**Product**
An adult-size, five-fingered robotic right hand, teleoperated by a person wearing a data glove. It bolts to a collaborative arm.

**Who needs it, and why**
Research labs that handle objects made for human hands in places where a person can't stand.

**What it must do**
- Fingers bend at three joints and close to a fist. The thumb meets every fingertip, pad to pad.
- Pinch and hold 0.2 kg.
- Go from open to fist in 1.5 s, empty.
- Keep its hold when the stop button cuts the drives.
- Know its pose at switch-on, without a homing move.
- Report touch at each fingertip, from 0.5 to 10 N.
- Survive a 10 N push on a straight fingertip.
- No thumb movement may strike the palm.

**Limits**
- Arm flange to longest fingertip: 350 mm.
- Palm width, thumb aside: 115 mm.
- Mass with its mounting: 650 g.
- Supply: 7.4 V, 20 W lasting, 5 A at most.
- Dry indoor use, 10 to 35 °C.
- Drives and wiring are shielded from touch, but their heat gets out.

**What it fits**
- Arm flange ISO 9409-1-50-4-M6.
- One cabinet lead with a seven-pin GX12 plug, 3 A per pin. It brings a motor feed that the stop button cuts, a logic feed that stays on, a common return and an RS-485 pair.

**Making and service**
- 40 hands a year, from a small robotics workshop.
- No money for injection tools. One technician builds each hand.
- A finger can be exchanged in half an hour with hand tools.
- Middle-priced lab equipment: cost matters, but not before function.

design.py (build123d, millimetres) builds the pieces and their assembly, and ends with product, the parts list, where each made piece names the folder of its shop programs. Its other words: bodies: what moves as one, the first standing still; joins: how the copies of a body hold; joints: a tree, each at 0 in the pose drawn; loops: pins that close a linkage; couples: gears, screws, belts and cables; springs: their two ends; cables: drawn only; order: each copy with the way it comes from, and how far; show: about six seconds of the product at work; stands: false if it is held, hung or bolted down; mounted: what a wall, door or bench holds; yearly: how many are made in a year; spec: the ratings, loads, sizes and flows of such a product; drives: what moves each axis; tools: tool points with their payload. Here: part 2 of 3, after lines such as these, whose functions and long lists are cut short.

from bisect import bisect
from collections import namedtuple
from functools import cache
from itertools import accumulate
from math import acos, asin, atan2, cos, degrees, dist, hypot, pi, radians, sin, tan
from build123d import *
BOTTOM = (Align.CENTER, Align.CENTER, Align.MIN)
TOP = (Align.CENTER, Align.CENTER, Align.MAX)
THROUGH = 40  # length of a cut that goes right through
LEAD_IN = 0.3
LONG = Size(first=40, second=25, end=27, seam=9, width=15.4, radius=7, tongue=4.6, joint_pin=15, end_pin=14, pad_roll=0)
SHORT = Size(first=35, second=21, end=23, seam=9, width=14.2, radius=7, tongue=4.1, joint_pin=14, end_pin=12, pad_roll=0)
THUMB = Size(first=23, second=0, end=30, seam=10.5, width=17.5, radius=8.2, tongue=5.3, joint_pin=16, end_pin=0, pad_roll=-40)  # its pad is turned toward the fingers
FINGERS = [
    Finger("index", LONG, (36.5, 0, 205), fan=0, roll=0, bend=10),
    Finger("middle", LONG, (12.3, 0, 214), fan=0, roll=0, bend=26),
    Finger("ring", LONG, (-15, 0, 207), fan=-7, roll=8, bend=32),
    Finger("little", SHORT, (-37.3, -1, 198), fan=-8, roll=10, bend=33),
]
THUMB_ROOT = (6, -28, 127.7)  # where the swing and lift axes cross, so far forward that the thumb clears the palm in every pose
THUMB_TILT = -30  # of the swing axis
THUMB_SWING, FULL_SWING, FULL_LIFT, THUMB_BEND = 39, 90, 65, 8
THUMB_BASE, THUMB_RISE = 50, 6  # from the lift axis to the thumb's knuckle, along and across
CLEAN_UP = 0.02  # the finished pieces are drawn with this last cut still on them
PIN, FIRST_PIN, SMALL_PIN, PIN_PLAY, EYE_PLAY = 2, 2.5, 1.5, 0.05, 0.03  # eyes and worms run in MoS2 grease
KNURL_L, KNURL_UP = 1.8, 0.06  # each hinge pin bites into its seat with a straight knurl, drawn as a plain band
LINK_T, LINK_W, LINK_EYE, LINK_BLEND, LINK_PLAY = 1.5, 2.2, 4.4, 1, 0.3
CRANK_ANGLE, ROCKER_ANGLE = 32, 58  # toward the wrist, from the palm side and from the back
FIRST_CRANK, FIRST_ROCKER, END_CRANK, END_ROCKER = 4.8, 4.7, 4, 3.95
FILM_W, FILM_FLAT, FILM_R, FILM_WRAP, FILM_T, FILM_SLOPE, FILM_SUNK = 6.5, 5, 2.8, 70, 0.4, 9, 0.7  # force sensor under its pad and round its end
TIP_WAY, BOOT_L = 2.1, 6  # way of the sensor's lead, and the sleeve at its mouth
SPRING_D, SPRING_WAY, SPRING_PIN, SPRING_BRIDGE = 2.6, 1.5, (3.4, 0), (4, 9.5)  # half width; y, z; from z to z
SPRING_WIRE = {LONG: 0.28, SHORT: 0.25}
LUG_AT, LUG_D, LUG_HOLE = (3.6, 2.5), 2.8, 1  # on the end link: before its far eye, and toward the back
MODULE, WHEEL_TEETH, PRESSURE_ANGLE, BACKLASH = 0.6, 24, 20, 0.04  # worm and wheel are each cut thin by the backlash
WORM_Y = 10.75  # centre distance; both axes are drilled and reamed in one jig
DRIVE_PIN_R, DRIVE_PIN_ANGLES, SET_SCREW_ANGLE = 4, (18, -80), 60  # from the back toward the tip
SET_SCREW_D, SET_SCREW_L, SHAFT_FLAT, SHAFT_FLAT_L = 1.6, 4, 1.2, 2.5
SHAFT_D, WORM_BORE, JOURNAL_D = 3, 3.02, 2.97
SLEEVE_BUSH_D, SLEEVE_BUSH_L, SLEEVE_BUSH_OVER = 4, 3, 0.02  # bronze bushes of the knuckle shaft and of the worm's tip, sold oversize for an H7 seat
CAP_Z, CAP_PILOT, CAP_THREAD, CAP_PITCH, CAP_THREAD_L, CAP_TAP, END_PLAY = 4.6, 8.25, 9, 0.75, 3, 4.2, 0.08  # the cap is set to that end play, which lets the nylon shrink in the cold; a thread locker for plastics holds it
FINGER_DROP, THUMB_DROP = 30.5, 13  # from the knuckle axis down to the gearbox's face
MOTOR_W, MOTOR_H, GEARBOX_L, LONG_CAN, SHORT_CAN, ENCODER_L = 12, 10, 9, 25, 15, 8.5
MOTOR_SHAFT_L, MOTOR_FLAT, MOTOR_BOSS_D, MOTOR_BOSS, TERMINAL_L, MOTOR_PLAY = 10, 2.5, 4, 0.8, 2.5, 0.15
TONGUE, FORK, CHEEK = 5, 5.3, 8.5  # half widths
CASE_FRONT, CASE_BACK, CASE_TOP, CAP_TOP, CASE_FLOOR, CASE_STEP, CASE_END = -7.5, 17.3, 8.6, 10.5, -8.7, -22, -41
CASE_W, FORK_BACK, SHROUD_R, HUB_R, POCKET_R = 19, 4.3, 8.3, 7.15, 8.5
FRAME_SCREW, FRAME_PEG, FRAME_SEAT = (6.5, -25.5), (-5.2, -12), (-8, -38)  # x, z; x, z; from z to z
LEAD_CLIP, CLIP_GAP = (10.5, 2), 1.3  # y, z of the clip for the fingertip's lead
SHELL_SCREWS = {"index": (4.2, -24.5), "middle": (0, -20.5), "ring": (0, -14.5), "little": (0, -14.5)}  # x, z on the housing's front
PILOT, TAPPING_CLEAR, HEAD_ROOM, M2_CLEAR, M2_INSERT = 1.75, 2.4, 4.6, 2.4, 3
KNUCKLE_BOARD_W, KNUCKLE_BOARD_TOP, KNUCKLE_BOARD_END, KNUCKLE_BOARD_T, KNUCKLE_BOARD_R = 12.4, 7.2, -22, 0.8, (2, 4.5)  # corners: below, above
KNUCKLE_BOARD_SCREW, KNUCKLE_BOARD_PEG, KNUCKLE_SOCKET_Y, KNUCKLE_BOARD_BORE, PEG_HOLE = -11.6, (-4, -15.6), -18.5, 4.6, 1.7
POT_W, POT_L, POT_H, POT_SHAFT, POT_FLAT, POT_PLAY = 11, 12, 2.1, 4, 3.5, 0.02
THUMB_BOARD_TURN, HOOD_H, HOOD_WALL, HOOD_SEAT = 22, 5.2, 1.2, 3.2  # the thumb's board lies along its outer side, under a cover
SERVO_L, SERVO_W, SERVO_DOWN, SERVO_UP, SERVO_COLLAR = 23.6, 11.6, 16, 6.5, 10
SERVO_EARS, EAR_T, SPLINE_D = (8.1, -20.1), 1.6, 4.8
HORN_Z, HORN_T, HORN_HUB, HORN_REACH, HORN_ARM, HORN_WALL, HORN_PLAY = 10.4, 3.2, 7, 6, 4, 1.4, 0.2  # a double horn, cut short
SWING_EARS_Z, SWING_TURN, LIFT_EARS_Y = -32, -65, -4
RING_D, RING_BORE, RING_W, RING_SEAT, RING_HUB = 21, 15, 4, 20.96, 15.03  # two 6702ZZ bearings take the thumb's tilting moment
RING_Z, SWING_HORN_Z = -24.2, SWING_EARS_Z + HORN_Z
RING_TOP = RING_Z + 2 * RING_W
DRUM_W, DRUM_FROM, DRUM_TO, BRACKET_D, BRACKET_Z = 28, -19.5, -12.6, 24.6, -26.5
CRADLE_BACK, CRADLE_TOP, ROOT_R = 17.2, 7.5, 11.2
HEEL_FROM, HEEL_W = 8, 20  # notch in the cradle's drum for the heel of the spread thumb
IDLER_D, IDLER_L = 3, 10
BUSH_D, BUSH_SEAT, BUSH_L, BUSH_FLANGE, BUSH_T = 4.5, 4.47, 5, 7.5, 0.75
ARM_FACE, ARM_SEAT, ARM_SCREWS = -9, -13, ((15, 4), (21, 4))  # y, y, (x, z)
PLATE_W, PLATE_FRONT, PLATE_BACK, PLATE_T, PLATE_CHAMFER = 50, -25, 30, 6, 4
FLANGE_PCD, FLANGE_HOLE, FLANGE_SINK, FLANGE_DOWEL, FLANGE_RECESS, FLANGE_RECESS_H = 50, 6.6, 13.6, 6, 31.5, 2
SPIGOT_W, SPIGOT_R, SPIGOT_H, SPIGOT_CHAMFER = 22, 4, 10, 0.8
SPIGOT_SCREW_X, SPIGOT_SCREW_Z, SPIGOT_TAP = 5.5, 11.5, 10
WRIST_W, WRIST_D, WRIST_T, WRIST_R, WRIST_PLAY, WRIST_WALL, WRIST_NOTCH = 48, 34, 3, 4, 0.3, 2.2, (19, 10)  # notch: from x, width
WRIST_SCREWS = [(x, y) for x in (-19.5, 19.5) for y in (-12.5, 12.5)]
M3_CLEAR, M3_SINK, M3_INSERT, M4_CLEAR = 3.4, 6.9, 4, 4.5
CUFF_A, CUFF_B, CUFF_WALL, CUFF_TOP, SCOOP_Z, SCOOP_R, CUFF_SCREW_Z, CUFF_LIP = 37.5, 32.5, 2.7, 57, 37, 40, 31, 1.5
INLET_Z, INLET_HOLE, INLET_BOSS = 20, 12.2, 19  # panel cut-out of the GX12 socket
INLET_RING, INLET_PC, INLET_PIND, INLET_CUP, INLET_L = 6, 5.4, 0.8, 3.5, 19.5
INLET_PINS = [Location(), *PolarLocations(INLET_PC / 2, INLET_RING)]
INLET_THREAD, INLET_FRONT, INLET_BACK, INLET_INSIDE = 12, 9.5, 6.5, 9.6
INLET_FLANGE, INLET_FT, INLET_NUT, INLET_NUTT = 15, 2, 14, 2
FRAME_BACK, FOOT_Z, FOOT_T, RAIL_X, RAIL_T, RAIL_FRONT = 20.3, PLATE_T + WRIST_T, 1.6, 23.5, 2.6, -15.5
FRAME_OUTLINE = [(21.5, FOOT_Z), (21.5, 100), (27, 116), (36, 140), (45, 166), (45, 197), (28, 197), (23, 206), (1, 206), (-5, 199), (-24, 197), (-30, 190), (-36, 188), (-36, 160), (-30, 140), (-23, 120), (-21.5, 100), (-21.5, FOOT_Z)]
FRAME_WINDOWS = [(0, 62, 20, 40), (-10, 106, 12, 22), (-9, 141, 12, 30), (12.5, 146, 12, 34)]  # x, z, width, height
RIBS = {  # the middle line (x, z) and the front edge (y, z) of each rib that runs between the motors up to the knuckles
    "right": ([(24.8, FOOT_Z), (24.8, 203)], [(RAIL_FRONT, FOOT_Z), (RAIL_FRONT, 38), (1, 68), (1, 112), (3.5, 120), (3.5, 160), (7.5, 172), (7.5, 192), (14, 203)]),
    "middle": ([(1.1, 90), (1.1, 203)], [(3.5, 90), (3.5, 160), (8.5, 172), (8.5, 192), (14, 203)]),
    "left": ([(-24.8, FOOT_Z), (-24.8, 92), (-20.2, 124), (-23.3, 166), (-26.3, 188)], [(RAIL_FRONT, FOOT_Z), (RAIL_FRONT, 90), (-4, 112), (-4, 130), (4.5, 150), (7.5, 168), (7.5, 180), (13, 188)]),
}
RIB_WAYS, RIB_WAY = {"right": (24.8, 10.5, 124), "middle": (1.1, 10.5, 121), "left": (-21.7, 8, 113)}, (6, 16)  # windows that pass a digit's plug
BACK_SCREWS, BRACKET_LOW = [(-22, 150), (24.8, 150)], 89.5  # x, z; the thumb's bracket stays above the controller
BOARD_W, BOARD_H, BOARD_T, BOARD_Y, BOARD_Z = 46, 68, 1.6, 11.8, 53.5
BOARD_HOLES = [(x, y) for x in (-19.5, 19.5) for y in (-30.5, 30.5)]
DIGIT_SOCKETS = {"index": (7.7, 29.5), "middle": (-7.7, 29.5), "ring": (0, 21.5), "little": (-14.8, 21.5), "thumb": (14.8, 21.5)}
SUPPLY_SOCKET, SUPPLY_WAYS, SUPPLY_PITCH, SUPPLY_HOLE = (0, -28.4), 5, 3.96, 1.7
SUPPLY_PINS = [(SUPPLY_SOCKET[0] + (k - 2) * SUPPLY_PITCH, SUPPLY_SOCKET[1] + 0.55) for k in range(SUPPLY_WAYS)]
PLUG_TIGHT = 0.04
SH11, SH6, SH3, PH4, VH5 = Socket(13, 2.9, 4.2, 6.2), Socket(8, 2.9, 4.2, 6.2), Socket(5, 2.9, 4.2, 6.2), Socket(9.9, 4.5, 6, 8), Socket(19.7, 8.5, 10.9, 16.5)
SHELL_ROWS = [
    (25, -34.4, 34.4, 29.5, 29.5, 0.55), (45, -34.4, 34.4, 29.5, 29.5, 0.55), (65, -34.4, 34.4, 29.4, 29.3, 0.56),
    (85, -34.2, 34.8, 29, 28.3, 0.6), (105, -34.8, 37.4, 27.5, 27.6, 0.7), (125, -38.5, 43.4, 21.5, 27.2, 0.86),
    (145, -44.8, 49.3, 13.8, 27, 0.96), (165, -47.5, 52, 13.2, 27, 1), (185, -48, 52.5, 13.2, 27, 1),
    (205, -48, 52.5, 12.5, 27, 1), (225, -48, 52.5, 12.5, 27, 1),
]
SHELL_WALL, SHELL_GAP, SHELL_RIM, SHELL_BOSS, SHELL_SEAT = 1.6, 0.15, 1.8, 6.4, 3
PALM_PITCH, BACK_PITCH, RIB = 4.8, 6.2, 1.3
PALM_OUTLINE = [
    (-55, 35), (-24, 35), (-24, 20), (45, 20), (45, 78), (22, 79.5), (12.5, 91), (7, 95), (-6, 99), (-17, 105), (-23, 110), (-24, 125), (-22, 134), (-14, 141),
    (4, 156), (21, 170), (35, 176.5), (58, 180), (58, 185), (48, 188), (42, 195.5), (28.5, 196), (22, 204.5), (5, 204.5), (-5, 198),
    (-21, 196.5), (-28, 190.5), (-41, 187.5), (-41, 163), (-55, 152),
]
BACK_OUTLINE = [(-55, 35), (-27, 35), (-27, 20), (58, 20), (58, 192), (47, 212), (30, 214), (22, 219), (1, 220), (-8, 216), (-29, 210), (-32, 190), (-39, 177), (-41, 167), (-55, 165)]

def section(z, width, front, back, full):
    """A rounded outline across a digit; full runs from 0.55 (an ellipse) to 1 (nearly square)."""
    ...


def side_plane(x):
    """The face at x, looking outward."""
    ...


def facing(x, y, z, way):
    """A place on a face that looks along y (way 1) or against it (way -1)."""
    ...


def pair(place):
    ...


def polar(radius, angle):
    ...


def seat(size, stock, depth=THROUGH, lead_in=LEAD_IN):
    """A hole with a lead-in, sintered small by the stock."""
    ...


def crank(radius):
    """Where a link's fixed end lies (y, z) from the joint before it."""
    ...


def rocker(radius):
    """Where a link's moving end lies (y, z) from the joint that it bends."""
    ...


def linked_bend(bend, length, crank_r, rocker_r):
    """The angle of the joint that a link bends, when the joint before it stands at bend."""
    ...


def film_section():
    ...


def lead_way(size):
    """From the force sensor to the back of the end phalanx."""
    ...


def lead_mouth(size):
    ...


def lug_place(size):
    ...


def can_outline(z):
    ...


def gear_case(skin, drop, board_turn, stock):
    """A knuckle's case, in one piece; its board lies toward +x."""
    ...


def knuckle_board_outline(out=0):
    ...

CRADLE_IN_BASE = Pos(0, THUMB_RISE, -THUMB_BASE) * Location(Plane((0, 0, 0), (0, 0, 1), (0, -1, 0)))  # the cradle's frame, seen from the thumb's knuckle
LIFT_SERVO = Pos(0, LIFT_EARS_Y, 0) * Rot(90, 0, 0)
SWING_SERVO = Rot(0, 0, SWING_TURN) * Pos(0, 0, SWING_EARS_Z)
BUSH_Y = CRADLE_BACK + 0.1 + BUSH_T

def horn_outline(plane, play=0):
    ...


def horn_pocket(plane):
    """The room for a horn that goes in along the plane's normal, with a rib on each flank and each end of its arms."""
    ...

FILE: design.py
def make_thumb_base(stock=CLEAN_UP):
    """The thumb's first segment: it holds the curl motor, and its rear arm turns on the cradle's idler pin."""
    rows = [(ROOT_R + 1 - THUMB_BASE, 18.8, -2, 17.5, 1), (-21, 19.6, -4.4, 17.5, 0.98), (-6, 19.2, -7.4, 17.2, 0.94), (CAP_TOP + 1, 18, -7.7, 16.8, 0.9)]
    back = BUSH_Y + BUSH_L - BUSH_T
    with BuildPart() as rear_arm:
        with BuildSketch() as plan:
            Polygon((-6, BUSH_Y), (ROOT_R + 0.3, BUSH_Y), (ROOT_R + 0.3, 7.5), (23, 7.5), (23, 11), (15, back), (-6, back), align=None)
            fillet(plan.vertices().group_by(Axis.Y)[-1].sort_by(Axis.X)[-1], 6)
        extrude(amount=5, both=True)
        fillet(rear_arm.faces().sort_by(Axis.X)[0].edges().filter_by(Axis.Y), 4.9)
        with Locations(facing(0, BUSH_Y, 0, -1)):
            seat(BUSH_SEAT, stock, 10)
    with BuildPart() as skin:
        loft([section(*row) for row in rows])
        with Locations(*[(way * (CHEEK + 2.5), 0, KNUCKLE_BOARD_END - 4) for way in (-1, 1)]):  # flats for the knuckle board and the bushes
            Box(5, THROUGH, THROUGH, align=BOTTOM, mode=Mode.SUBTRACT)
        with Locations((-ARM_FACE, 0, 25 - THUMB_BASE)):  # seat of the front arm
            Box(5, THROUGH, THROUGH, align=(Align.MIN, Align.CENTER, Align.MAX), mode=Mode.SUBTRACT)
    with BuildPart() as base:
        add(gear_case(skin.part, THUMB_DROP, THUMB_BOARD_TURN, stock))
        with Locations(CRADLE_IN_BASE):
            add(rear_arm.part)
            with Locations(*[facing(x, ARM_FACE, z, -1) for x, z in ARM_SCREWS]):
                CounterSinkHole(PILOT / 2, PILOT / 2 + LEAD_IN, 7, 90)
    return base.part


def make_thumb_cover():
    """Keeps what the thumb grips off its knuckle board, in whose frame it is drawn."""
    rim = 0.15
    with BuildPart() as cover:
        extrude(Pos(0, 0, rim) * knuckle_board_outline(0.25 + HOOD_WALL), amount=HOOD_H - rim)
        fillet(cover.faces().sort_by(Axis.Z)[-1].edges(), 2)
        extrude(knuckle_board_outline(0.25), amount=HOOD_H - HOOD_WALL - 1, mode=Mode.SUBTRACT)
        extrude(knuckle_board_outline(-0.4), amount=HOOD_H - HOOD_WALL, mode=Mode.SUBTRACT)
        with Locations((0, KNUCKLE_BOARD_END, 0)):  # mouth for the plug
            Box(SH3.length + 0.4, 6, HOOD_H - HOOD_WALL - 0.2, align=BOTTOM, mode=Mode.SUBTRACT)
        with Locations((0, KNUCKLE_BOARD_SCREW, KNUCKLE_BOARD_T)):
            Cone(2.6, HEAD_ROOM / 2 + 1.2, HOOD_SEAT - KNUCKLE_BOARD_T, align=BOTTOM)
        with Locations((0, KNUCKLE_BOARD_SCREW, HOOD_SEAT)):
            Cylinder(HEAD_ROOM / 2 + 1.2, HOOD_H - HOOD_WALL - HOOD_SEAT, align=BOTTOM)
            Cylinder(HEAD_ROOM / 2, HOOD_H, align=BOTTOM, mode=Mode.SUBTRACT)
            Hole(TAPPING_CLEAR / 2, HOOD_H)
    return cover.part


def make_thumb_arm():
    """The rounded arm from the lift servo's horn to the thumb, in the cradle's frame."""
    inner = LIFT_EARS_Y - HORN_Z
    along = Location(Plane((0, 0, 0), (0, 0, -1), (1, 0, 0)))
    rows = [(-8, 9, -19, -7, 0.72, 0), (0, 12.6, -20.8, -6, 0.78, 0), (8, 13, -20.4, -4, 0.78, 1.4), (16, 12.8, -17.6, -1, 0.78, 3.2), (24, 10.5, -12, 1, 0.74, 4)]
    with BuildPart() as arm:
        loft([along * Pos(-rise, 0, 0) * section(*row) for *row, rise in rows])
        with BuildSketch():
            Polygon((-10, inner), (ROOT_R, inner), (ROOT_R, ARM_FACE), (30, ARM_FACE), (30, 5), (-10, 5), align=None)
        extrude(amount=THROUGH, both=True, mode=Mode.SUBTRACT)
        add(horn_pocket(Plane.XZ.offset(-inner)), mode=Mode.SUBTRACT)
        with Locations(facing(0, inner - HORN_T - HORN_WALL, 0, -1) * Rot(0, 0, 45), *[facing(x, ARM_SEAT, z, -1) for x, z in ARM_SCREWS]):
            Cylinder(HEAD_ROOM / 2, 10, align=BOTTOM, mode=Mode.SUBTRACT)
            Hole(M2_CLEAR / 2, 5)
    return arm.part


def make_cradle(stock=CLEAN_UP):
    """Turns on the swing servo, and holds the lift servo between two walls."""
    floor, far = -SERVO_W / 2 - 0.1, SERVO_EARS[1] - 2.4
    front = LIFT_EARS_Y - SERVO_UP - 0.2
    with BuildPart() as cradle:
        with BuildSketch(Plane.XY.offset(DRUM_FROM)):
            RectangleRounded(DRUM_W, DRUM_W, 6)
        extrude(amount=DRUM_TO - DRUM_FROM)
        chamfer(cradle.faces().sort_by(Axis.Z)[-1].edges(), 1)
        with Locations((HEEL_FROM, 0, RING_TOP)):
            Box(DRUM_W, HEEL_W, DRUM_TO - DRUM_FROM, align=(Align.MIN, Align.CENTER, Align.MIN), mode=Mode.SUBTRACT)
        with BuildSketch(Plane.XZ.offset(-CRADLE_BACK)) as side:
            Polygon((-12, DRUM_TO - 1.5), (6, DRUM_TO - 1.5), (6, -9), (10.4, -2.5), (10.4, 2.5), (6, CRADLE_TOP), (-15, CRADLE_TOP), (-15, 2.6), (far, 2.6), (far, floor - 2), (-15, floor - 3), align=None)
            fillet(side.vertices().group_by(Axis.Y)[-1], 2)
        extrude(amount=CRADLE_BACK - front + 2)
        with BuildSketch(Plane.XY.offset(floor)):  # the servo's case and ears go in from above
            with Locations((SERVO_W / 2 + 0.15, front)):
                Rectangle(SERVO_L + 0.3, SERVO_UP + SERVO_DOWN + 0.4, align=(Align.MAX, Align.MIN))
            with Locations((-5, LIFT_EARS_Y)):
                Rectangle(THROUGH, LIFT_EARS_Y - front, align=(Align.CENTER, Align.MAX))
        extrude(amount=THROUGH, mode=Mode.SUBTRACT)
        with BuildSketch(Plane.XZ.offset(-LIFT_EARS_Y)):  # open in front of the ears, and round the collar
            with Locations((-15, 0)):
                Rectangle(20, 24, align=(Align.MAX, Align.CENTER))
            with Locations((0, floor)):
                Rectangle(20, 20, align=(Align.MIN, Align.MIN))
            with Locations((0, 5)):
                SlotCenterToCenter(10, SERVO_W + 0.2, rotation=90)
        extrude(amount=THROUGH, mode=Mode.SUBTRACT)
        with Locations((-15, 3, 0)):  # the servo's end and its lead stay free
            Box(20, 20, 24, align=(Align.MAX, Align.MIN, Align.CENTER), mode=Mode.SUBTRACT)
        with Locations((0, 0, DRUM_FROM)):
            Cylinder(BRACKET_D / 2 + 0.4, RING_TOP + 0.5 - DRUM_FROM, align=BOTTOM, mode=Mode.SUBTRACT)
        with BuildSketch(Plane.XZ):  # the hub has no shoulder, so that the horn alone sets its height
            hub, skirt = (RING_HUB + stock) / 2, HORN_REACH + HORN_PLAY + 0.05
            Polygon((0, SWING_HORN_Z), (skirt, SWING_HORN_Z), (skirt, RING_Z), (hub - LEAD_IN, RING_Z), (hub, RING_Z + LEAD_IN), (hub, DRUM_TO - 1), (0, DRUM_TO - 1), align=None)
        revolve(axis=Axis.Z)
        add(horn_pocket(Plane.XY.offset(SWING_HORN_Z)), mode=Mode.SUBTRACT)
        with Locations((0, 0, SWING_HORN_Z + HORN_T + HORN_WALL)):
            Cylinder(HEAD_ROOM / 2, THROUGH, align=BOTTOM, mode=Mode.SUBTRACT)
            Hole(M2_CLEAR / 2, 5)
        with Locations(*[facing(x, LIFT_EARS_Y, 0, -1) for x in SERVO_EARS]):
            Hole(PILOT / 2, 6)
        with Locations(facing(0, CRADLE_BACK, 0, 1)):
            seat(IDLER_D, stock, 6, 0.2)
    return cradle.part


# ---------------------------------------------------------------- base, frame and cuff

THUMB_PLACE = Pos(*THUMB_ROOT) * Rot(0, THUMB_TILT, 0)
BOARD_PLACE = Pos(0, BOARD_Y, BOARD_Z) * Rot(90, 0, 0)
INLET_PLACE = Pos(CUFF_WALL - CUFF_A, 0, INLET_Z) * Rot(0, -90, 0)
FLANGE_HOLES = [(FLANGE_PCD / 2 * cos(radians(a)), FLANGE_PCD / 2 * sin(radians(a))) for a in (45, 135, 225, 315)]
POST_Y = CUFF_B - CUFF_WALL - 0.3 - SHELL_WALL - 0.5  # faces on which the shells' lower edges lie


def knuckle_place(finger):
    return Pos(*finger.at) * Rot(0, finger.fan, 0) * Rot(0, 0, finger.roll)


def make_base_plate():
    with BuildPart() as plate:
        with BuildSketch() as outline:
            with Locations((0, PLATE_FRONT)):
                Rectangle(PLATE_W, PLATE_BACK - PLATE_FRONT, align=(Align.CENTER, Align.MIN))
            chamfer(outline.vertices(), PLATE_CHAMFER)
        extrude(amount=PLATE_T)
        with BuildSketch(Plane.XY.offset(PLATE_T)):
            RectangleRounded(SPIGOT_W, SPIGOT_W, SPIGOT_R)
        extrude(amount=SPIGOT_H)
        chamfer(plate.faces().sort_by(Axis.Z)[-1].edges(), SPIGOT_CHAMFER)
        Cylinder(FLANGE_RECESS / 2, FLANGE_RECESS_H, align=BOTTOM, mode=Mode.SUBTRACT)  # for a centring ring
        with Locations((0, 0, PLATE_T)):
            with Locations(*FLANGE_HOLES):
                CounterSinkHole(FLANGE_HOLE / 2, FLANGE_SINK / 2, PLATE_T, 90)
            with Locations((0, FLANGE_PCD / 2)):
                Hole(FLANGE_DOWEL / 2, PLATE_T)
        with Locations(*[facing(x, SPIGOT_W / 2, z, 1) for x, z in pair((SPIGOT_SCREW_X, SPIGOT_SCREW_Z))]):
            Hole(2, SPIGOT_TAP)  # M4
            Hole(1.65, SPIGOT_TAP + 3)
    return plate.part


def wrist_outline():
    with BuildSketch() as outline:
        RectangleRounded(WRIST_W, WRIST_D, WRIST_R)
        with Locations(*pair((WRIST_NOTCH[0] + 10, 0))):  # ways for the inlet's leads, as the cuff slides on
            SlotOverall(20, WRIST_NOTCH[1], mode=Mode.SUBTRACT)
    return outline.sketch


def collar_outline(out=0):
    front = SPIGOT_W / 2 + WRIST_PLAY + WRIST_WALL + out
    with BuildSketch() as outline:
        with Locations((0, -front)):
            RectangleRounded(2 * front, front + WRIST_D / 2 + out, WRIST_R + out, align=(Align.CENTER, Align.MIN))
    return outline.sketch


def spigot_room():
    """Its back wall lies on the spigot."""
    with BuildSketch() as room:
        with Locations((0, -WRIST_PLAY / 2)):
            RectangleRounded(SPIGOT_W + WRIST_PLAY, SPIGOT_W + WRIST_PLAY, SPIGOT_R - 0.5)
    return room.sketch


def make_wrist_socket():
    """z = 0 on the base plate."""
    with BuildPart() as socket:
        extrude(wrist_outline(), amount=WRIST_T)
        extrude(collar_outline(), amount=SPIGOT_H)
        extrude(spigot_room(), amount=SPIGOT_H, mode=Mode.SUBTRACT)
        with Locations(*[Pos(x, y, 0) * Rot(180, 0, 0) for x, y in WRIST_SCREWS]):
            CounterSinkHole(M3_CLEAR / 2, M3_SINK / 2, WRIST_T, 90)
        with Locations(*[facing(x, WRIST_D / 2, z - PLATE_T, 1) for x, z in pair((SPIGOT_SCREW_X, SPIGOT_SCREW_Z))]):
            Hole(M4_CLEAR / 2, 10)
    return socket.part


def make_cuff():
    bore = (CUFF_A - CUFF_WALL, CUFF_B - CUFF_WALL)
    with BuildPart() as cuff:
        with BuildSketch(Plane.XY.offset(PLATE_T)):
            Ellipse(CUFF_A, CUFF_B)
        extrude(amount=CUFF_TOP - PLATE_T)
        fillet(cuff.edges().group_by(Axis.Z)[0], 1.5)
        with BuildSketch(Plane.XY.offset(FOOT_Z)):
            Ellipse(*bore)
        extrude(amount=CUFF_TOP, mode=Mode.SUBTRACT)
        with BuildSketch():
            Ellipse(bore[0] - CUFF_LIP, bore[1] - CUFF_LIP)
        extrude(amount=CUFF_TOP, mode=Mode.SUBTRACT)
        with BuildSketch(Plane.XZ) as scoop:
            with Locations((0, SCOOP_Z + SCOOP_R)):
                Circle(SCOOP_R)
            with Locations((0, CUFF_TOP - 0.5)):
                Rectangle(100, 80, align=(Align.CENTER, Align.MIN))
            fillet([v for v in scoop.vertices() if abs(v.X) < CUFF_A], 3)
        extrude(amount=THROUGH, both=True, mode=Mode.SUBTRACT)
        for way in (-1, 1):
            with Locations(facing(0, way * (CUFF_B - 0.8), CUFF_SCREW_Z, way)):
                Cylinder(2.55, 5, align=BOTTOM, mode=Mode.SUBTRACT)
                Hole(1.45, 5)
        with Locations(*[facing(x, CUFF_B, z, 1) for x, z in pair((SPIGOT_SCREW_X, SPIGOT_SCREW_Z))]):
            Hole(3.8, 8)  # way in for the two screws that hold the hand on its plate
        with Locations(INLET_PLACE):  # flat panel for the inlet
            Cylinder(INLET_BOSS / 2, CUFF_WALL, align=BOTTOM)
            Cylinder(INLET_FLANGE / 2 + 0.3, 5, align=TOP, mode=Mode.SUBTRACT)
            Cylinder(INLET_HOLE / 2, 2 * CUFF_WALL, mode=Mode.SUBTRACT)
    return cuff.part


def swing_bracket(stock):
    """Holds the swing servo and the cradle's bearings, in the frame of the thumb's root. Two walls beside the servo make a channel of it."""
    ears, deck, wall = SWING_EARS_Z + EAR_T, DRUM_FROM - 0.4, SERVO_W / 2 + 0.4
    back = CASE_BACK - THUMB_ROOT[1]  # to the frame's back plate
    with BuildPart() as bracket:
        with BuildSketch(Plane.XY.offset(BRACKET_Z)):
            Circle(DRUM_W / 2)
            Polygon((-DRUM_W / 2, 0), (DRUM_W / 2 - 0.5, 0), (11, 14), (11, back + 1), (-19, back + 1), (-19, 24), align=None)
        extrude(amount=deck - BRACKET_Z)
        with BuildSketch(Plane.XY.offset(deck)):
            Circle(BRACKET_D / 2)
        extrude(amount=RING_TOP - deck)
        with Locations(SWING_SERVO):
            top = BRACKET_Z - SWING_EARS_Z + 1
            with BuildPart(mode=Mode.PRIVATE) as walls:
                with BuildSketch(Plane.XZ.offset(wall)):
                    Polygon((10, top), (9 - back, top), (9 - back, -7), (-8, -7), (10, EAR_T), align=None)
                extrude(amount=RAIL_T)
                with BuildSketch(Plane.XZ.offset(-wall)):
                    Polygon((-2, top), (-back - 1, top), (-back - 1, -6), (-22, -6), align=None)
                extrude(amount=-RAIL_T)
            add(walls.part)
            with Locations(*[(x, 0, EAR_T) for x in SERVO_EARS]):
                Cylinder(3.2, BRACKET_Z - ears + 0.5, align=BOTTOM)
            with Locations((SERVO_W / 2 + 0.4, 0, 0)):  # the servo floats until its horn has found the hub
                Box(SERVO_L + 0.8, 2 * wall, SERVO_UP + 0.3, align=(Align.MAX, Align.CENTER, Align.MIN), mode=Mode.SUBTRACT)
            with Locations(*[(x, 0, EAR_T) for x in SERVO_EARS]):
                Hole((PILOT - stock) / 2, 5.5)
        with BuildSketch(Plane(SWING_SERVO).offset(SERVO_UP)):  # open under the bearings
            Circle(RING_D / 2 - 1.1)
            with Locations((SERVO_W / 2 + 0.2, 0)):
                Rectangle(SERVO_L, 2 * wall + 0.6, align=(Align.MAX, Align.CENTER), mode=Mode.INTERSECT)
        extrude(amount=RING_W, mode=Mode.SUBTRACT)
        with Locations((0, 0, RING_TOP)):
            seat(RING_SEAT, stock, 2 * RING_W)
            Hole(RING_D / 2 - 1, 2 * RING_W + 0.5)
            Hole(HORN_REACH + 0.4, 2 * RING_W + 2.3)
    return bracket.part


def rib(middle, front):
    with BuildPart() as web:
        with BuildSketch(Plane.XZ):
            Polygon(*[(x + RAIL_T / 2, z) for x, z in middle], *[(x - RAIL_T / 2, z) for x, z in middle[::-1]], align=None)
        extrude(amount=THROUGH, both=True)
        with BuildSketch(Plane.YZ):
            Polygon((CASE_BACK + 1, front[0][1]), (CASE_BACK + 1, front[-1][1]), *front[::-1], align=None)
        extrude(amount=THROUGH, both=True, mode=Mode.INTERSECT)
    return web.part

def make_palm_frame(stock=CLEAN_UP):
    """A channel from the wrist to the knuckles: a back plate, and ribs as deep as the shell allows."""
    bore = (CUFF_A - CUFF_WALL - 0.2, CUFF_B - CUFF_WALL - 0.2)
    rail_out, wrist_top, (seat_top, seat_end) = RAIL_X + RAIL_T, 112, FRAME_SEAT
    with BuildPart() as frame:
        with BuildSketch(Plane.XZ.offset(-FRAME_BACK)):
            Polygon(*FRAME_OUTLINE, align=None)
            for x, z, width, height in FRAME_WINDOWS:
                with Locations((x, z)):
                    RectangleRounded(width, height, 5, mode=Mode.SUBTRACT)
        extrude(amount=FRAME_BACK - CASE_BACK)
        for middle, front in RIBS.values():
            add(rib(middle, front))
        for way in (-1, 1):  # in the wrist the channel's corners are bevelled, inside the round shell
            with BuildSketch(Plane.XY.offset(FOOT_Z)):
                Polygon(*[(way * x, y) for x, y in [(rail_out, 13), (rail_out, 16), (21.5, FRAME_BACK), (19, CASE_BACK), (RAIL_X, 13)][::way]], align=None)
            extrude(amount=(wrist_top if way > 0 else RIBS["left"][0][1][1]) - FOOT_Z)
            with BuildSketch(Plane.XY.offset(FOOT_Z)):
                Polygon(*[(way * x, y) for x, y in [(rail_out, 16), (THROUGH, 16), (THROUGH, FRAME_BACK), (21.5, FRAME_BACK)][::way]], align=None)
            extrude(amount=100 - FOOT_Z, mode=Mode.SUBTRACT)
        with BuildSketch(Plane.YZ.offset(RAIL_X)):  # a flange makes up for the depth that the swing servo takes from the right rib
            Polygon((1, 68), (-6, 55), (-1.5, 55), (5, 67), (5, 112), (7, 120), (3.5, 120), (1, 112), align=None)
        extrude(amount=7)
        with BuildPart():
            with Locations(THUMB_PLACE):
                add(swing_bracket(stock))
            with Locations((0, FRAME_BACK - 1, BRACKET_LOW)):
                Box(100, 100, 100, align=(Align.CENTER, Align.MAX, Align.MIN), mode=Mode.INTERSECT)
        for x, y, z in RIB_WAYS.values():
            with BuildSketch(Plane.YZ.offset(x)):
                with Locations((y, z)):
                    RectangleRounded(*RIB_WAY, 2)
            extrude(amount=RAIL_T + 0.4, both=True, mode=Mode.SUBTRACT)
        with BuildSketch(*[Plane(knuckle_place(finger) * facing(0, CASE_BACK, 0, -1)) for finger in FINGERS]):  # a seat for each finger
            half, waist = CASE_W / 2 - 0.5, FRAME_SCREW[1] - 3.5
            Polygon((half, seat_top), (-half, seat_top), (-half, waist), (-2, seat_end), (2, seat_end), (half, waist), align=None)
        extrude(amount=CASE_BACK - FRAME_BACK)
        for finger in FINGERS:
            with Locations(knuckle_place(finger)):
                with Locations((0, CASE_BACK, CAP_TOP)):
                    Box(CASE_W + 0.6, 30, CAP_TOP + 1 - CASE_END, align=(Align.CENTER, Align.MAX, Align.MAX), mode=Mode.SUBTRACT)
                with Locations((0, WORM_Y, CASE_END)):
                    Box(MOTOR_W + 1, MOTOR_H + 1, LONG_CAN + ENCODER_L, align=TOP, mode=Mode.SUBTRACT)
                with Locations(*[facing(x, CASE_BACK + 2, z, 1) for x, z in pair(FRAME_SCREW)]):
                    Cylinder(HEAD_ROOM / 2, 10, align=BOTTOM, mode=Mode.SUBTRACT)
                    Hole(M2_CLEAR / 2, 3)
                with Locations(facing(FRAME_PEG[0], CASE_BACK, FRAME_PEG[1], -1)):
                    Cone(1.5, 1.3, 1.5, align=BOTTOM)
        with BuildSketch(Plane.XY.offset(FOOT_Z)):  # foot, on the wrist socket and the cuff's lip
            Ellipse(*bore)
        extrude(amount=FOOT_T)
        for x, y in WRIST_SCREWS:
            with Locations((x * 1.04, y, FOOT_Z)):
                Box(9.4, 8, 7, align=BOTTOM)
            with Locations(Pos(x, y, FOOT_Z) * Rot(180, 0, 0)):
                Hole(M3_INSERT / 2, 7)
        with BuildSketch(Plane.YZ):  # posts for the cuff's screws
            Polygon((-POST_Y, FOOT_Z), (-14, FOOT_Z), (-20.5, 25), (-20.5, CUFF_SCREW_Z + 4), (-POST_Y, CUFF_SCREW_Z + 4), align=None)
            Polygon((CASE_BACK, 20), (FRAME_BACK, 20), (POST_Y, CUFF_SCREW_Z - 4), (POST_Y, CUFF_SCREW_Z + 4), (CASE_BACK, CUFF_SCREW_Z + 4), align=None)
        extrude(amount=3.6, both=True)
        extrude(Pos(0, 0, PLATE_T) * collar_outline(0.4), amount=SPIGOT_H + 0.5, mode=Mode.SUBTRACT)
        with Locations(*[facing(x, CASE_BACK, z, 1) for x, z in pair((SPIGOT_SCREW_X, SPIGOT_SCREW_Z))]):
            Cylinder(3.9, 15, align=BOTTOM, mode=Mode.SUBTRACT)
        with Locations(*[facing(0, way * POST_Y, CUFF_SCREW_Z, way) for way in (-1, 1)]):
            Hole(1.75, 5.6)
        with BuildSketch():  # way up for the inlet and its leads, as the cuff slides on
            Polygon((-CUFF_A, -8.5), (-27.5, -8.5), (-27.5, -5), (-WRIST_NOTCH[0], -5), (-WRIST_NOTCH[0], 5), (-27.5, 5), (-27.5, 8.5), (-CUFF_A, 8.5), align=None)
        extrude(amount=INLET_Z + 6, mode=Mode.SUBTRACT)
        *screwed, pegged = [facing(x, BOARD_Y, BOARD_Z + y, -1) for x, y in BOARD_HOLES]
        with Locations(*screwed, pegged):
            Cylinder(2.7, FRAME_BACK - BOARD_Y - 1.5, align=TOP)
        with Locations(*screwed):
            Hole(PILOT / 2, 6)
        with Locations(pegged):  # no driver gets past the swing servo to this corner
            Cone(1.05, 0.9, BOARD_T, align=BOTTOM)
        with Locations(*[facing(x, FRAME_BACK, z, 1) for x, z in BACK_SCREWS]):
            Cylinder(3.2, 6.5, align=TOP)
            Hole(M2_INSERT / 2, 5)
    return frame.part


def make_controller_board():
    with BuildPart() as board:
        with BuildSketch():
            RectangleRounded(BOARD_W, BOARD_H, 2)
            with Locations(*BOARD_HOLES):
                Circle(TAPPING_CLEAR / 2, mode=Mode.SUBTRACT)
            with Locations(*SUPPLY_PINS):
                Circle(SUPPLY_HOLE / 2, mode=Mode.SUBTRACT)
        extrude(amount=BOARD_T)
    return board.part


# ---------------------------------------------------------------- lattice shells

def between(value, known, wanted):
    k = min(max(bisect(known, value), 1), len(known) - 1)
    return wanted[k - 1] + (wanted[k] - wanted[k - 1]) * (value - known[k - 1]) / (known[k] - known[k - 1])


def half_body(side, inset):
    """The front (side -1) or back (side 1) of wrist and palm, inset from the outside."""
    wires = []
    for z, left, right, front, back, full in SHELL_ROWS:
        mid, half, depth = (left + right) / 2, (right - left) / 2 - inset, (back if side > 0 else front) - inset
        poles = [(-half, 0), (-half, full * depth), (-full * half, depth), (full * half, depth), (half, full * depth), (half, 0)]
        curve = Edge.make_bspline([(mid + x, side * y, z) for x, y in poles], [0, 0, 0, 0, 0.5, 0.5, 1, 1, 1, 1], 3)
        wires.append(Wire([curve, Edge.make_line(curve @ 1, curve @ 0)]))
    return Solid.make_loft(wires)


class Unrolled:
    """The outside and inside of a shell, by the way round from its middle line and by height."""

    def __init__(self, outside, inside):
        self.faces = [body.faces().sort_by(SortBy.AREA)[-1] for body in (outside, inside)]
        self.us, self.vs = [k / 80 for k in range(81)], [k / 40 for k in range(41)]
        self.heights = [[face.position_at(0.5, v).Z for v in self.vs] for face in self.faces]
        self.ways = []
        for v in self.vs:
            points = [tuple(self.faces[0].position_at(u, v)) for u in self.us]
            run = [0, *accumulate(map(dist, points, points[1:]))]
            self.ways.append([s - run[40] for s in run])

    def point(self, way, z, face=0):
        k = min(max(bisect(self.heights[0], z), 1), 40)
        u = between(z, self.heights[0][k - 1:k + 1], [between(way, run, self.us) for run in self.ways[k - 1:k + 1]])
        return self.faces[face].position_at(min(max(u, 0), 1), between(z, self.heights[face], self.vs))


def palm_pattern(way, z):
    """Which way cells run together, in columns and half rows: down the little finger's side, slanting at the index's corner, and in a herringbone across the wrist. None where the palm is closed."""
    if (2 < way < 21 and z > 168) or (-24 < way < -8 and z > 186):
        return None
    if 100 < z < 156 and way < -12:
        return 0, -2
    if 4 < way < 34 and 46 < z < 72 and z < 56 + way:
        return 1, 1
    if (58 < z < 108 and -30 < way < 34) or (way > 21 and z > 180):
        return 1, -1
    return 0, 0


def lattice_cells(pitch, pattern):
    """Each opening of a honeycomb, of one cell or up to four in a row: the way and height of its first cell and of its last."""
    place, taken = lambda column, row: (column * pitch * cos(pi / 6), SHELL_ROWS[0][0] + row * pitch / 2), set()
    for column in range(-16, 17):
        for row in reversed(range(column % 2, round(400 / pitch), 2)):
            step = pattern(*place(column, row))
            if step is None or (column, row) in taken:
                continue
            run = [(column, row)]
            while len(run) < 4 and (cell := (run[-1][0] + step[0], run[-1][1] + step[1])) not in taken and pattern(*place(*cell)) == step != (0, 0) and (cell[1] // 2 + cell[0] * (1 + step[0])) % 7:
                run.append(cell)
            taken.update(run)
            yield place(*run[0]), place(*run[-1])


def perforated(shell, skin, pitch, pattern=lambda way, z: (0, 0)):
    """The shell with a rounded opening for each cell; openings shrink toward rims and bosses."""
    outer, inner = shell.faces().sort_by(SortBy.AREA)[-2:][::-1]
    rims = [tuple(edge @ (k / n)) for face in (outer, inner) for edge in face.edges() for n in [int(edge.length) + 2] for k in range(n)]
    room = lambda point: min(dist(point, rim) for rim in rims) - SHELL_RIM if outer.is_inside(point, 0.01) else 0
    loops, walls = ([], []), []
    for first, last in lattice_cells(pitch, pattern):
        count = round(dist(first, last) / pitch)
        cells = [[a + (b - a) * k / max(count, 1) for a, b in zip(first, last)] for k in range(count + 1)]
        cells = [(cell, free) for cell in cells if (free := room(tuple(skin.point(*cell)))) > 0.9]
        if not cells:
            continue
        first, last, radius = cells[0][0], cells[-1][0], min((pitch - RIB) / 2, *(free for _, free in cells))
        way, z, angle = (first[0] + last[0]) / 2, (first[1] + last[1]) / 2, atan2(last[1] - first[1], last[0] - first[0])
        long, wide, full = (radius + dist(first, last) / 2, min(radius, (pitch * cos(pi / 6) - RIB) / 2), 0.45) if len(cells) > 1 else (radius, radius, 0)
        rim = [(long * cos(k * pi / 6), wide * sin(k * pi / 6) * (1 + full * cos(k * pi / 6) ** 2)) for k in range(12)]
        halves = []
        for face in (0, 1):
            p = [skin.point(way + a * cos(angle) - b * sin(angle), z + a * sin(angle) + b * cos(angle), face) for a, b in rim] * 2
            halves.append([Edge.make_spline(p[k:k + 7], [(p[k + 1] - p[k - 1]) * 0.52, (p[k + 7] - p[k + 5]) * 0.52], parameters=list(range(7)), scale=False) for k in (0, 6)])
            loops[face].append(Wire(halves[face]))
        walls += [Face.make_surface_from_curves(a, b) for a, b in zip(*halves)]
    others = [face for face in shell.faces() if face not in (outer, inner)]
    return Solid(Shell([outer.make_holes(loops[0]), inner.make_holes(loops[1]), *others, *walls]))


def lattice_shell(side, corners, screws, pitch, **pattern):
    outside, inside = half_body(side, 0), half_body(side, SHELL_WALL)
    with BuildSketch(Plane.XZ) as outline:
        Polygon(*corners, align=None)
        fillet(outline.vertices(), 2)
    with BuildPart() as shell:
        extrude(outline.sketch.moved(Pos(0, side * SHELL_GAP, 0)), amount=THROUGH, dir=(0, side, 0))
        add(outside, mode=Mode.INTERSECT)
        add(inside, mode=Mode.SUBTRACT)
        for place, height in screws:
            with Locations(place):
                Cylinder(SHELL_BOSS / 2, height, align=BOTTOM)
                with Locations((0, 0, SHELL_SEAT)):
                    Cylinder(HEAD_ROOM / 2, 10, align=BOTTOM, mode=Mode.SUBTRACT)
                    Hole(M2_CLEAR / 2, 5)
        with Locations(facing(0, side * POST_Y, CUFF_SCREW_Z, side)):
            Cylinder(3.2, SHELL_WALL + 0.6, align=BOTTOM)
            Hole(1.45, 5)
    return Part([perforated(shell.part.solid(), Unrolled(outside, inside), pitch, **pattern)])


PALM_SCREW_PLACES = [knuckle_place(f) * facing(SHELL_SCREWS[f.name][0], CASE_FRONT, SHELL_SCREWS[f.name][1], -1) for f in FINGERS]
BACK_SCREW_PLACES = [facing(x, FRAME_BACK, z, 1) for x, z in BACK_SCREWS]


def make_palm_lattice():
    return lattice_shell(-1, PALM_OUTLINE, [(place, 5.8) for place in PALM_SCREW_PLACES], PALM_PITCH, pattern=palm_pattern)


def make_back_lattice():
    return lattice_shell(1, BACK_OUTLINE, [(place, 7) for place in BACK_SCREW_PLACES], BACK_PITCH)


# ---------------------------------------------------------------- bought parts

def headed_screw(d, length, head_d, head_h, crown, point, key=0):
    """A screw with a hexagon socket of size key, or else a cross recess."""
    with BuildPart() as screw:
        Cylinder(d / 2, length, align=TOP)
        chamfer(screw.edges().sort_by(Axis.Z)[0], *point)
        Cylinder(head_d / 2, head_h, align=BOTTOM)
        fillet(screw.edges().sort_by(Axis.Z)[-1], crown)
        with BuildSketch(Plane.XY.offset(head_h)):
            if key:
                RegularPolygon(key / 2, 6, major_radius=False)
            else:
                Rectangle(d, d / 4)
                Rectangle(d / 4, d)
        extrude(amount=-head_h / 2, mode=Mode.SUBTRACT)
    return screw.part


def make_tapping_screw(length):
    return headed_screw(2.2, length, 4.2, 1.8, 0.8, (0.6,))


def make_pan_screw(length):
    return headed_screw(2, length, 4, 1.6, 0.8, (0.24,))


def make_cuff_screw():
    return headed_screw(2.5, 8, 4.7, 1.4, 1.1, (0.3,), key=1.5)


def make_spigot_screw():
    return headed_screw(4, 14, 7, 4, 0.35, (0.48,), key=3)


def make_wrist_screw():
    with BuildPart() as screw:
        Cylinder(1.5, 8, align=TOP)
        chamfer(screw.edges().sort_by(Axis.Z)[0], 0.3)
        Cone(1.5, 3.36, 1.86, align=TOP)
        with BuildSketch():
            RegularPolygon(1, 6, major_radius=False)
        extrude(amount=-1.1, mode=Mode.SUBTRACT)
    return screw.part


def make_set_screw():
    with BuildPart() as screw:
        Cylinder(SET_SCREW_D / 2, SET_SCREW_L, align=TOP)
        chamfer(screw.edges().sort_by(Axis.Z)[0], 0.19)
        with BuildSketch():
            RegularPolygon(0.35, 6, major_radius=False)
        extrude(amount=-1, mode=Mode.SUBTRACT)
    return screw.part


def make_ring(outside, bore, length, align=BOTTOM):
    """An insert, a bearing's ring or a sleeve."""
    with BuildPart() as ring:
        Cylinder(outside / 2, length, align=align)
        Cylinder(bore / 2, length, align=align, mode=Mode.SUBTRACT)
    return ring.part


def make_pin(d, length, knurled=True):
    """Its knurl is at the upper end."""
    with BuildPart() as pin:
        Cylinder(d / 2, length, align=BOTTOM)
        chamfer(pin.edges().filter_by(GeomType.CIRCLE), 0.2)
        if knurled:
            with Locations((0, 0, length - 0.2)):
                Cylinder((d + KNURL_UP) / 2, KNURL_L - 0.2, align=TOP)
    return pin.part


def spring_ends(size, bend):
    """The spring's pin and the lug's hole (y, z) in the middle phalanx, when its joint stands at bend."""
    y, z = polar(END_CRANK, 180 + CRANK_ANGLE - bend)
    y_end, z_end = polar(END_ROCKER, linked_bend(bend, size.second, END_CRANK, END_ROCKER) - ROCKER_ANGLE)
    way, (along, aside) = atan2(z_end + size.second - z, y_end - y), lug_place(size)
    return SPRING_PIN, (y + along * cos(way) - aside * sin(way), z + along * sin(way) + aside * cos(way))


def spring_length(size):
    """Between pin and lug, as the first finger of that size stands."""
    bend = next(linked_bend(finger.bend, size.first, FIRST_CRANK, FIRST_ROCKER) for finger in FINGERS if finger.size is size)
    return round(dist(*spring_ends(size, bend)) - (SMALL_PIN + LUG_D) / 2, 1)


def make_finger_spring(size=LONG):
    return make_ring(SPRING_D, SPRING_D - 2 * SPRING_WIRE[size], spring_length(size))


def make_short_finger_spring():
    return make_finger_spring(SHORT)


def make_outer_ring(outside, race, width):
    """With its balls and shields, which stand a little back from the faces."""
    with BuildPart() as ring:
        add(make_ring(outside, race + 0.06, width))
        with Locations((0, 0, 0), (0, 0, width)):
            Cylinder((outside + race) / 4, 0.4, mode=Mode.SUBTRACT)
    return ring.part


def make_bush():
    with BuildPart() as bush:
        Cylinder(BUSH_FLANGE / 2, BUSH_T, align=BOTTOM)
        Cylinder(BUSH_D / 2, BUSH_L - BUSH_T, align=TOP)
        Hole(IDLER_D / 2 + 0.02)
    return bush.part


def make_gear_motor(can):
    """Its face lies on z = 0, and its shaft points up."""
    with BuildPart() as motor:
        Box(MOTOR_W, MOTOR_H, GEARBOX_L, align=TOP)
        with Locations((0, 0, -GEARBOX_L / 2)):  # open between its plates
            Box(MOTOR_W + 1, MOTOR_H + 1, GEARBOX_L - 3, mode=Mode.SUBTRACT)
            Cylinder(4.2, GEARBOX_L - 3)
            with Locations((4.9, -3.9), (-4.9, 3.9)):
                Cylinder(1, GEARBOX_L - 3)
        extrude(can_outline(-GEARBOX_L), amount=-can)
        Cylinder(MOTOR_BOSS_D / 2, MOTOR_BOSS, align=BOTTOM)
        Cylinder(SHAFT_D / 2 + 0.03, 4, mode=Mode.SUBTRACT)
        if can == SHORT_CAN:
            with Locations((0, 0, -GEARBOX_L - can)):
                Cylinder(2.5, 1.2, align=TOP)  # rear bearing
                with Locations(*pair((4, 0))):
                    Box(0.4, 1.8, TERMINAL_L, align=TOP)
    return motor.part


ENCODER_SOCKET = Pos(0, 0, SH6.height - ENCODER_L) * Rot(180, 0, 0)


def make_encoder():
    with BuildPart() as encoder:
        extrude(can_outline(0), amount=-2)
        with BuildSketch(Plane.XY.offset(-2)):
            RectangleRounded(MOTOR_W, MOTOR_H, 1.5)
        extrude(amount=2 - ENCODER_L)
        chamfer(encoder.faces().sort_by(Axis.Z)[0].edges(), 0.8)
        with Locations(ENCODER_SOCKET * Pos(0, 0, 1.2)):
            add(make_plug(SH6._replace(length=SH6.length - PLUG_TIGHT)), mode=Mode.SUBTRACT)
    return encoder.part


def make_motor_shaft():
    with BuildPart() as shaft:
        with Locations((0, 0, -1.9)):
            Cylinder(SHAFT_D / 2, MOTOR_SHAFT_L + 1.9, align=BOTTOM)
        with Locations((0, MOTOR_FLAT - SHAFT_D / 2, 1.5)):
            Box(SHAFT_D, 1, MOTOR_SHAFT_L, align=(Align.CENTER, Align.MIN, Align.MIN), mode=Mode.SUBTRACT)
    return shaft.part


def make_angle_sensor():
    with BuildPart() as sensor:
        with BuildSketch() as outline:
            Rectangle(POT_W, POT_L)
            chamfer(outline.vertices().group_by(Axis.Y)[-1], 3)
        extrude(amount=POT_H)
        Cylinder(2.65, POT_H, align=BOTTOM, mode=Mode.SUBTRACT)
        with Locations((0, 0, POT_H / 2)):
            Cylinder(3.55, 1.1, mode=Mode.SUBTRACT)
    return sensor.part


def make_sensor_rotor():
    with BuildPart() as rotor:
        Cylinder(2.6, POT_H, align=BOTTOM)
        with Locations((0, 0, POT_H / 2)):
            Cylinder(3.5, 1)
        with BuildSketch():
            Circle(POT_SHAFT / 2)
            with Locations((0, POT_FLAT - POT_SHAFT / 2)):
                Rectangle(POT_SHAFT, 1, align=(Align.CENTER, Align.MIN), mode=Mode.SUBTRACT)
        extrude(amount=POT_H, mode=Mode.SUBTRACT)
    return rotor.part


def make_force_sensor():
    with BuildPart() as film:
        extrude(film_section(), amount=FILM_W / 2, both=True)
    return film.part


def make_servo_case():
    with BuildPart() as case:
        with BuildSketch(Plane.XY.offset(-SERVO_DOWN)):
            with Locations((SERVO_W / 2, 0)):
                RectangleRounded(SERVO_L, SERVO_W, 0.8, align=(Align.MAX, Align.CENTER))
        extrude(amount=SERVO_DOWN + SERVO_UP)
        for z in (-12, 3.5):  # seams
            with BuildSketch(Plane.XY.offset(z)):
                with Locations((SERVO_W / 2 - SERVO_L / 2, 0)):
                    Rectangle(SERVO_L + 1, SERVO_W + 1)
                    Rectangle(SERVO_L - 0.5, SERVO_W - 0.5, mode=Mode.SUBTRACT)
            extrude(amount=0.25, mode=Mode.SUBTRACT)
        with BuildSketch():
            with Locations((sum(SERVO_EARS) / 2, 0)):
                SlotCenterToCenter(SERVO_EARS[0] - SERVO_EARS[1], 4.6)
            with Locations(*[(x, 0) for x in SERVO_EARS]):
                Circle(TAPPING_CLEAR / 2, mode=Mode.SUBTRACT)
        extrude(amount=EAR_T)
        Cylinder(SERVO_W / 2 - 0.2, SERVO_COLLAR, align=BOTTOM)
        with Locations((0, 0, SERVO_COLLAR)):
            Hole(SPLINE_D / 2 + 0.05, 2)
        with Locations(Pos(SERVO_W / 2, 2, -4) * Rot(0, 90, 0)):  # dimple in the case's end
            Hole(0.7, 0.5)
    return case.part


def make_servo_output():
    with BuildPart() as output:
        with Locations((0, 0, SERVO_COLLAR - 1.95)):
            Cylinder(SPLINE_D / 2, 3, align=BOTTOM)
        extrude(horn_outline(Plane.XY.offset(HORN_Z)), amount=HORN_T)
        with Locations((0, 0, HORN_Z + HORN_T)):
            Hole(1, 5.2)
    return output.part


def make_socket(kind):
    """A shrouded, keyed board socket; the plug comes from +z. Contacts are left out"""
    with BuildPart() as socket:
        Box(kind.length, kind.depth, kind.height, align=BOTTOM)
        with Locations((0, 0, 1.2)):
            add(make_plug(kind._replace(length=kind.length - PLUG_TIGHT)), mode=Mode.SUBTRACT)
    return socket.part


def make_plug(kind):
    with BuildPart() as plug:
        Box(kind.length - 1.2, kind.depth - 1, kind.plug - 1.2, align=BOTTOM)
        with Locations((0, kind.depth / 2, 0)):  # key
            Box(1.6, 0.6, kind.plug - 1.2, align=(Align.CENTER, Align.MAX, Align.MIN))
    return plug.part


def make_inlet():
    with BuildPart() as inlet:
        with Locations((0, 0, -INLET_BACK)):
            Cylinder(INLET_THREAD / 2, INLET_BACK + INLET_FRONT, align=BOTTOM)
        Cylinder(INLET_FLANGE / 2, INLET_FT, align=TOP)
        chamfer(inlet.faces().sort_by(Axis.Z)[-1].edges(), 0.4)
        with BuildSketch(Plane.XY.offset(1)):  # bore for the plug, with the slot for its key
            Circle(INLET_INSIDE / 2)
            with Locations((0, INLET_INSIDE / 2)):
                Rectangle(2.2, 1.2)
        extrude(amount=INLET_FRONT, mode=Mode.SUBTRACT)
        with Locations((0, 0, -INLET_BACK - INLET_CUP)):
            with Locations(*INLET_PINS):
                Cylinder(INLET_PIND / 2, INLET_L - 2, align=BOTTOM)
                Cylinder(0.32 * INLET_PIND, INLET_CUP - 0.5, align=BOTTOM, mode=Mode.SUBTRACT)  # solder cups
    return inlet.part


def make_inlet_nut():
    with BuildPart() as nut:
        with BuildSketch(Plane.XY.offset(2)):
            RegularPolygon(INLET_NUT / 2, 6, major_radius=False)
            Circle(INLET_THREAD / 2 + 0.04, mode=Mode.SUBTRACT)
        extrude(amount=INLET_NUTT)
    return nut.part


# ---------------------------------------------------------------- where everything stands

def spot(place, *point):
    return [round(v, 3) for v in (place * Pos(*point)).position]


def heading(place, *way):
    return [round(v, 5) for v in (place * Pos(*way)).position - place.position]


def link_place(start, end, axis):
    """A link from start to end, lying square to axis."""
    return Location(Plane(start.position, end.position - start.position, Vector(*axis))) * Pos(0, 0, -LINK_T / 2)


class Digit:
    """The frames of one digit, from its knuckle to its tip."""

    def __init__(self, name, size, knuckle, bend):
        self.name, self.size, self.knuckle, self.bend = name, size, knuckle, bend
        self.axis, self.drop = heading(knuckle, 1, 0, 0), THUMB_DROP if size is THUMB else FINGER_DROP
        self.first = knuckle * Rot(bend, 0, 0)
        self.second_bend = linked_bend(bend, size.first, FIRST_CRANK, FIRST_ROCKER)
        self.second = self.end = self.first * Pos(0, 0, size.first) * Rot(self.second_bend, 0, 0)
        self.crank, self.rocker = knuckle * Pos(0, *crank(FIRST_CRANK)), self.second * Pos(0, *rocker(FIRST_ROCKER))
        self.link = link_place(self.crank, self.rocker, self.axis)
        if size is not THUMB:
            self.end = self.second * Pos(0, 0, size.second) * Rot(linked_bend(self.second_bend, size.second, END_CRANK, END_ROCKER), 0, 0)
            self.end_crank, self.end_rocker = self.first * Pos(0, 0, size.first) * Pos(0, *crank(END_CRANK)), self.end * Pos(0, *rocker(END_ROCKER))
            self.end_link = link_place(self.end_crank, self.end_rocker, self.axis)
            self.hooks = [Vector(spot(self.second, 0, *end)) for end in spring_ends(size, self.second_bend)]
            self.spring = Location(Plane(self.hooks[0], Vector(self.axis), self.hooks[1] - self.hooks[0])) * Pos(0, 0, SMALL_PIN / 2)
        self.worm = knuckle * Pos(0, WORM_Y, 0) * Rot(0, 0, -WHEEL_TEETH * bend)
        self.motor, self.cap = knuckle * Pos(0, WORM_Y, -self.drop), knuckle * Pos(0, WORM_Y, CAP_Z)
        self.wheel = self.first * Location(Plane.YZ)
        self.shaft = self.wheel * Rot(0, 0, SET_SCREW_ANGLE - 90)
        self.board = knuckle * Location(side_plane(CHEEK)) * Rot(0, 0, THUMB_BOARD_TURN * (size is THUMB))
        self.socket = self.board * Pos(0, KNUCKLE_SOCKET_Y + SH3.height / 2, KNUCKLE_BOARD_T + SH3.depth / 2) * Rot(90, 0, 0)
        self.bushes = [knuckle * Rot(0, way * 90, 0) * Pos(0, 0, CHEEK - SLEEVE_BUSH_L) for way in (-1, 1)] + [self.cap]
        self.boot = self.end * lead_mouth(size) * Pos(0, 0, 0.5)


def across(place, length, y=0, z=0, way=1):
    """A pin of that length, centred on a phalanx, with its knurl that way along x."""
    return place * Pos(-way * length / 2, y, z) * Rot(0, way * 90, 0)


CRADLE = THUMB_PLACE * Rot(0, 0, -THUMB_SWING)
FOUR = [Digit(f.name, f.size, knuckle_place(f), f.bend) for f in FINGERS]
LONG_THREE, little = FOUR[:3], FOUR[3]
thumb = Digit("thumb", THUMB, CRADLE * CRADLE_IN_BASE.inverse(), THUMB_BEND)
DIGITS = [*FOUR, thumb]
SERVOS = [THUMB_PLACE * SWING_SERVO, CRADLE * LIFT_SERVO]
HORNS = [CRADLE * Pos(0, 0, SWING_EARS_Z), CRADLE * LIFT_SERVO]


def on_board(x, y):
    return BOARD_PLACE * Pos(x, y, BOARD_T)


# ---------------------------------------------------------------- wiring

WHITE, YELLOW, LIME, RED, BLACK, PINK, BROWN = (f"{colour} plastic" for colour in ("#f6f3ea", "#d9c83c", "#a9b545", "#c0392b", "black", "#dcb4ae", "#8a4a34"))
SLEEVE_D, SLEEVE_L, TOUCH_D = 2, 9, 1.2
TIP_LOOPS = {  # each fingertip's lead hangs in a loop, long enough to pass round the back of a fist
    "index": [(38, 3, 277), (46.5, 25, 261), (38, 45, 252), (24, 40, 250), (29, 29, 240), (44, 16, 227)],
    "middle": [(17, -30, 282), (24, -14, 281), (23, 14, 268), (22, 36, 253), (21, 28, 239), (21.7, 13, 231)],
    "ring": [(-12, -41, 269), (-2, -27, 274.5), (5, -2, 270), (3, 28, 255), (-2, 27, 236), (-8, 14, 224)],
    "little": [(-43, -38, 249), (-58, -24, 244.5), (-64, -2, 233), (-56, 30, 222), (-41, 27, 221), (-33, 13.5, 214)],
    "thumb": [(65, -78, 151), (76, -71, 142), (73, -35, 127), (62, 12, 106), (56, 21, 94), (54, 46, 86), (50, 55, 79), (44, 43, 77), (42, 14, 82), (39, -3, 83)],  # it reaches back, for the thumb's full swing and lift
}
SPLICES = [*[(name, 1) for name in TIP_LOOPS], ("middle", 2), ("thumb", 3)]  # the points of those loops that lie under a sleeve
LANES = {"index": -6, "middle": -9.5, "ring": -13, "little": -17}  # x at which each finger's leads come down into the wrist


def cable(d, finish, *stations):
    """A station is a body, a point and a direction; without one the cable follows the arc through its neighbours."""
    points, through = [Vector(*station[1]) for station in stations], []
    for k, (body, point, *way) in enumerate(stations):
        if not way:
            back, on = points[k] - points[k - 1], points[k + 1] - points[k]
            way = [back.normalized() * on.length + on.normalized() * back.length]
        through.append([body, [round(v, 2) for v in point], [round(v, 3) for v in Vector(*way[0]).normalized()]])
    return {"d": d, "finish": finish, "through": through}


def on_frame(*points):
    return [("frame", point) for point in points]


def from_place(body, place, point, way):
    return body, spot(place, *point), heading(place, *way)


def into_plug(socket, kind, pin=0):
    return from_place("frame", on_board(*socket), (pin, 0, kind.plug), (0, 0, -1))

def service_loop(name, pin, sag):
    """Slack in front of the controller board, from a digit's lane to its plug."""
    lane, (x, y) = LANES[name], DIGIT_SOCKETS[name]
    x, z = x + pin, BOARD_Z + y
    low, drift = z - 7 - sag, (x - lane) / 3
    turns = [((lane + drift, -19, low), (drift / 20, 0, -1)), ((x - drift, -12, low - 7), (drift / 10, 1, 0)), ((x, -5, low), (0, 0, 1)), ((x, -4.5, z - 7), (0, 0, 1))]
    return [("frame", (lane + pin / 3, -6, 90)), *[("frame", *turn) for turn in turns], into_plug(DIGIT_SOCKETS[name], SH11, pin)]


def sleeve_place(name, k):
    before, at, after = map(Vector, TIP_LOOPS[name][k - 1:k + 2])
    return Location(Plane(at, z_dir=after - before))


def loop_body(name, k):
    """The body with which a point of a loop moves."""
    return f"{name} {(('end', 'first', 'base') if name == 'thumb' else ('end', 'middle', 'first'))[k]}" if k < 3 else "frame"


def down_the_palm(d, k):
    """From the foot of a finger's motor, through the ribs' windows, to its lane; k counts its three leads from the back."""
    def window(name, rise, way):
        x, y, z = RIB_WAYS[name]
        return "frame", (x, y + 1.6 - 1.6 * k, z + rise), way

    ways = {"index": [window("right", -3, (-1, 0, -0.2)), window("middle", -3, (-1, 0, -0.3))], "middle": [window("middle", 3, (-1, 0, -0.7))], "ring": [], "little": [window("left", 0, (1, 0, -1))]}
    return [*ways[d.name], ("frame", (LANES[d.name], 7 - 2 * k, 102))]


def beside_motor(d, shift):
    """From the knuckle board to the foot of the motor."""
    return on_frame(*[spot(d.motor, *point) for point in [(CHEEK + 2.2, shift - 9.5, -11), (5.5 + shift, -7.5 - shift, -23), (2 - shift, -6.6 - 1.4 * shift, -42)]])


def touch_lead(d):
    start, end = lead_way(d.size)
    stations = [from_place(f"{d.name} end", d.end, start, end - start), from_place(f"{d.name} end", d.boot, (0, 0, BOOT_L / 2), (0, 0, 1))]
    for k, point in enumerate(TIP_LOOPS[d.name]):
        body = loop_body(d.name, k)
        stations += [from_place(body, sleeve_place(d.name, k), (0, 0, way * SLEEVE_L / 2), (0, 0, 1)) for way in (-1, 1)] if (d.name, k) in SPLICES else [(body, point)]
    if d is thumb:
        return cable(TOUCH_D, WHITE, *stations, *on_frame((29, -4.5, 80), (21, -5, 75.5)), into_plug(DIGIT_SOCKETS[d.name], SH11, 4.5))
    clip = [from_place("frame", d.knuckle, (CHEEK + 1, LEAD_CLIP[0], LEAD_CLIP[1] + z), (0, 0, -1)) for z in (3, -3)]
    past_board = on_frame(spot(d.knuckle, CHEEK + 1.8, 6, -13), spot(d.knuckle, CHEEK + 2, 4, -25))
    return cable(TOUCH_D, WHITE, *stations, *clip, *past_board, *beside_motor(d, 1.3), *down_the_palm(d, 2), *service_loop(d.name, 4.5, 5))


def finger_leads(d):
    plug = d.motor * Pos(0, 0, -GEARBOX_L - LONG_CAN) * ENCODER_SOCKET
    return [
        cable(1.6, YELLOW, from_place("frame", plug, (0, 0, SH6.plug), (0, 0, 1)), *down_the_palm(d, 0), *service_loop(d.name, -2.5, 15)),
        cable(1, LIME, from_place("frame", d.socket, (0, 0, SH3.plug), (0, 0, 1)), *beside_motor(d, 0), *down_the_palm(d, 1), *service_loop(d.name, 2, 10)),
        touch_lead(d),
    ]
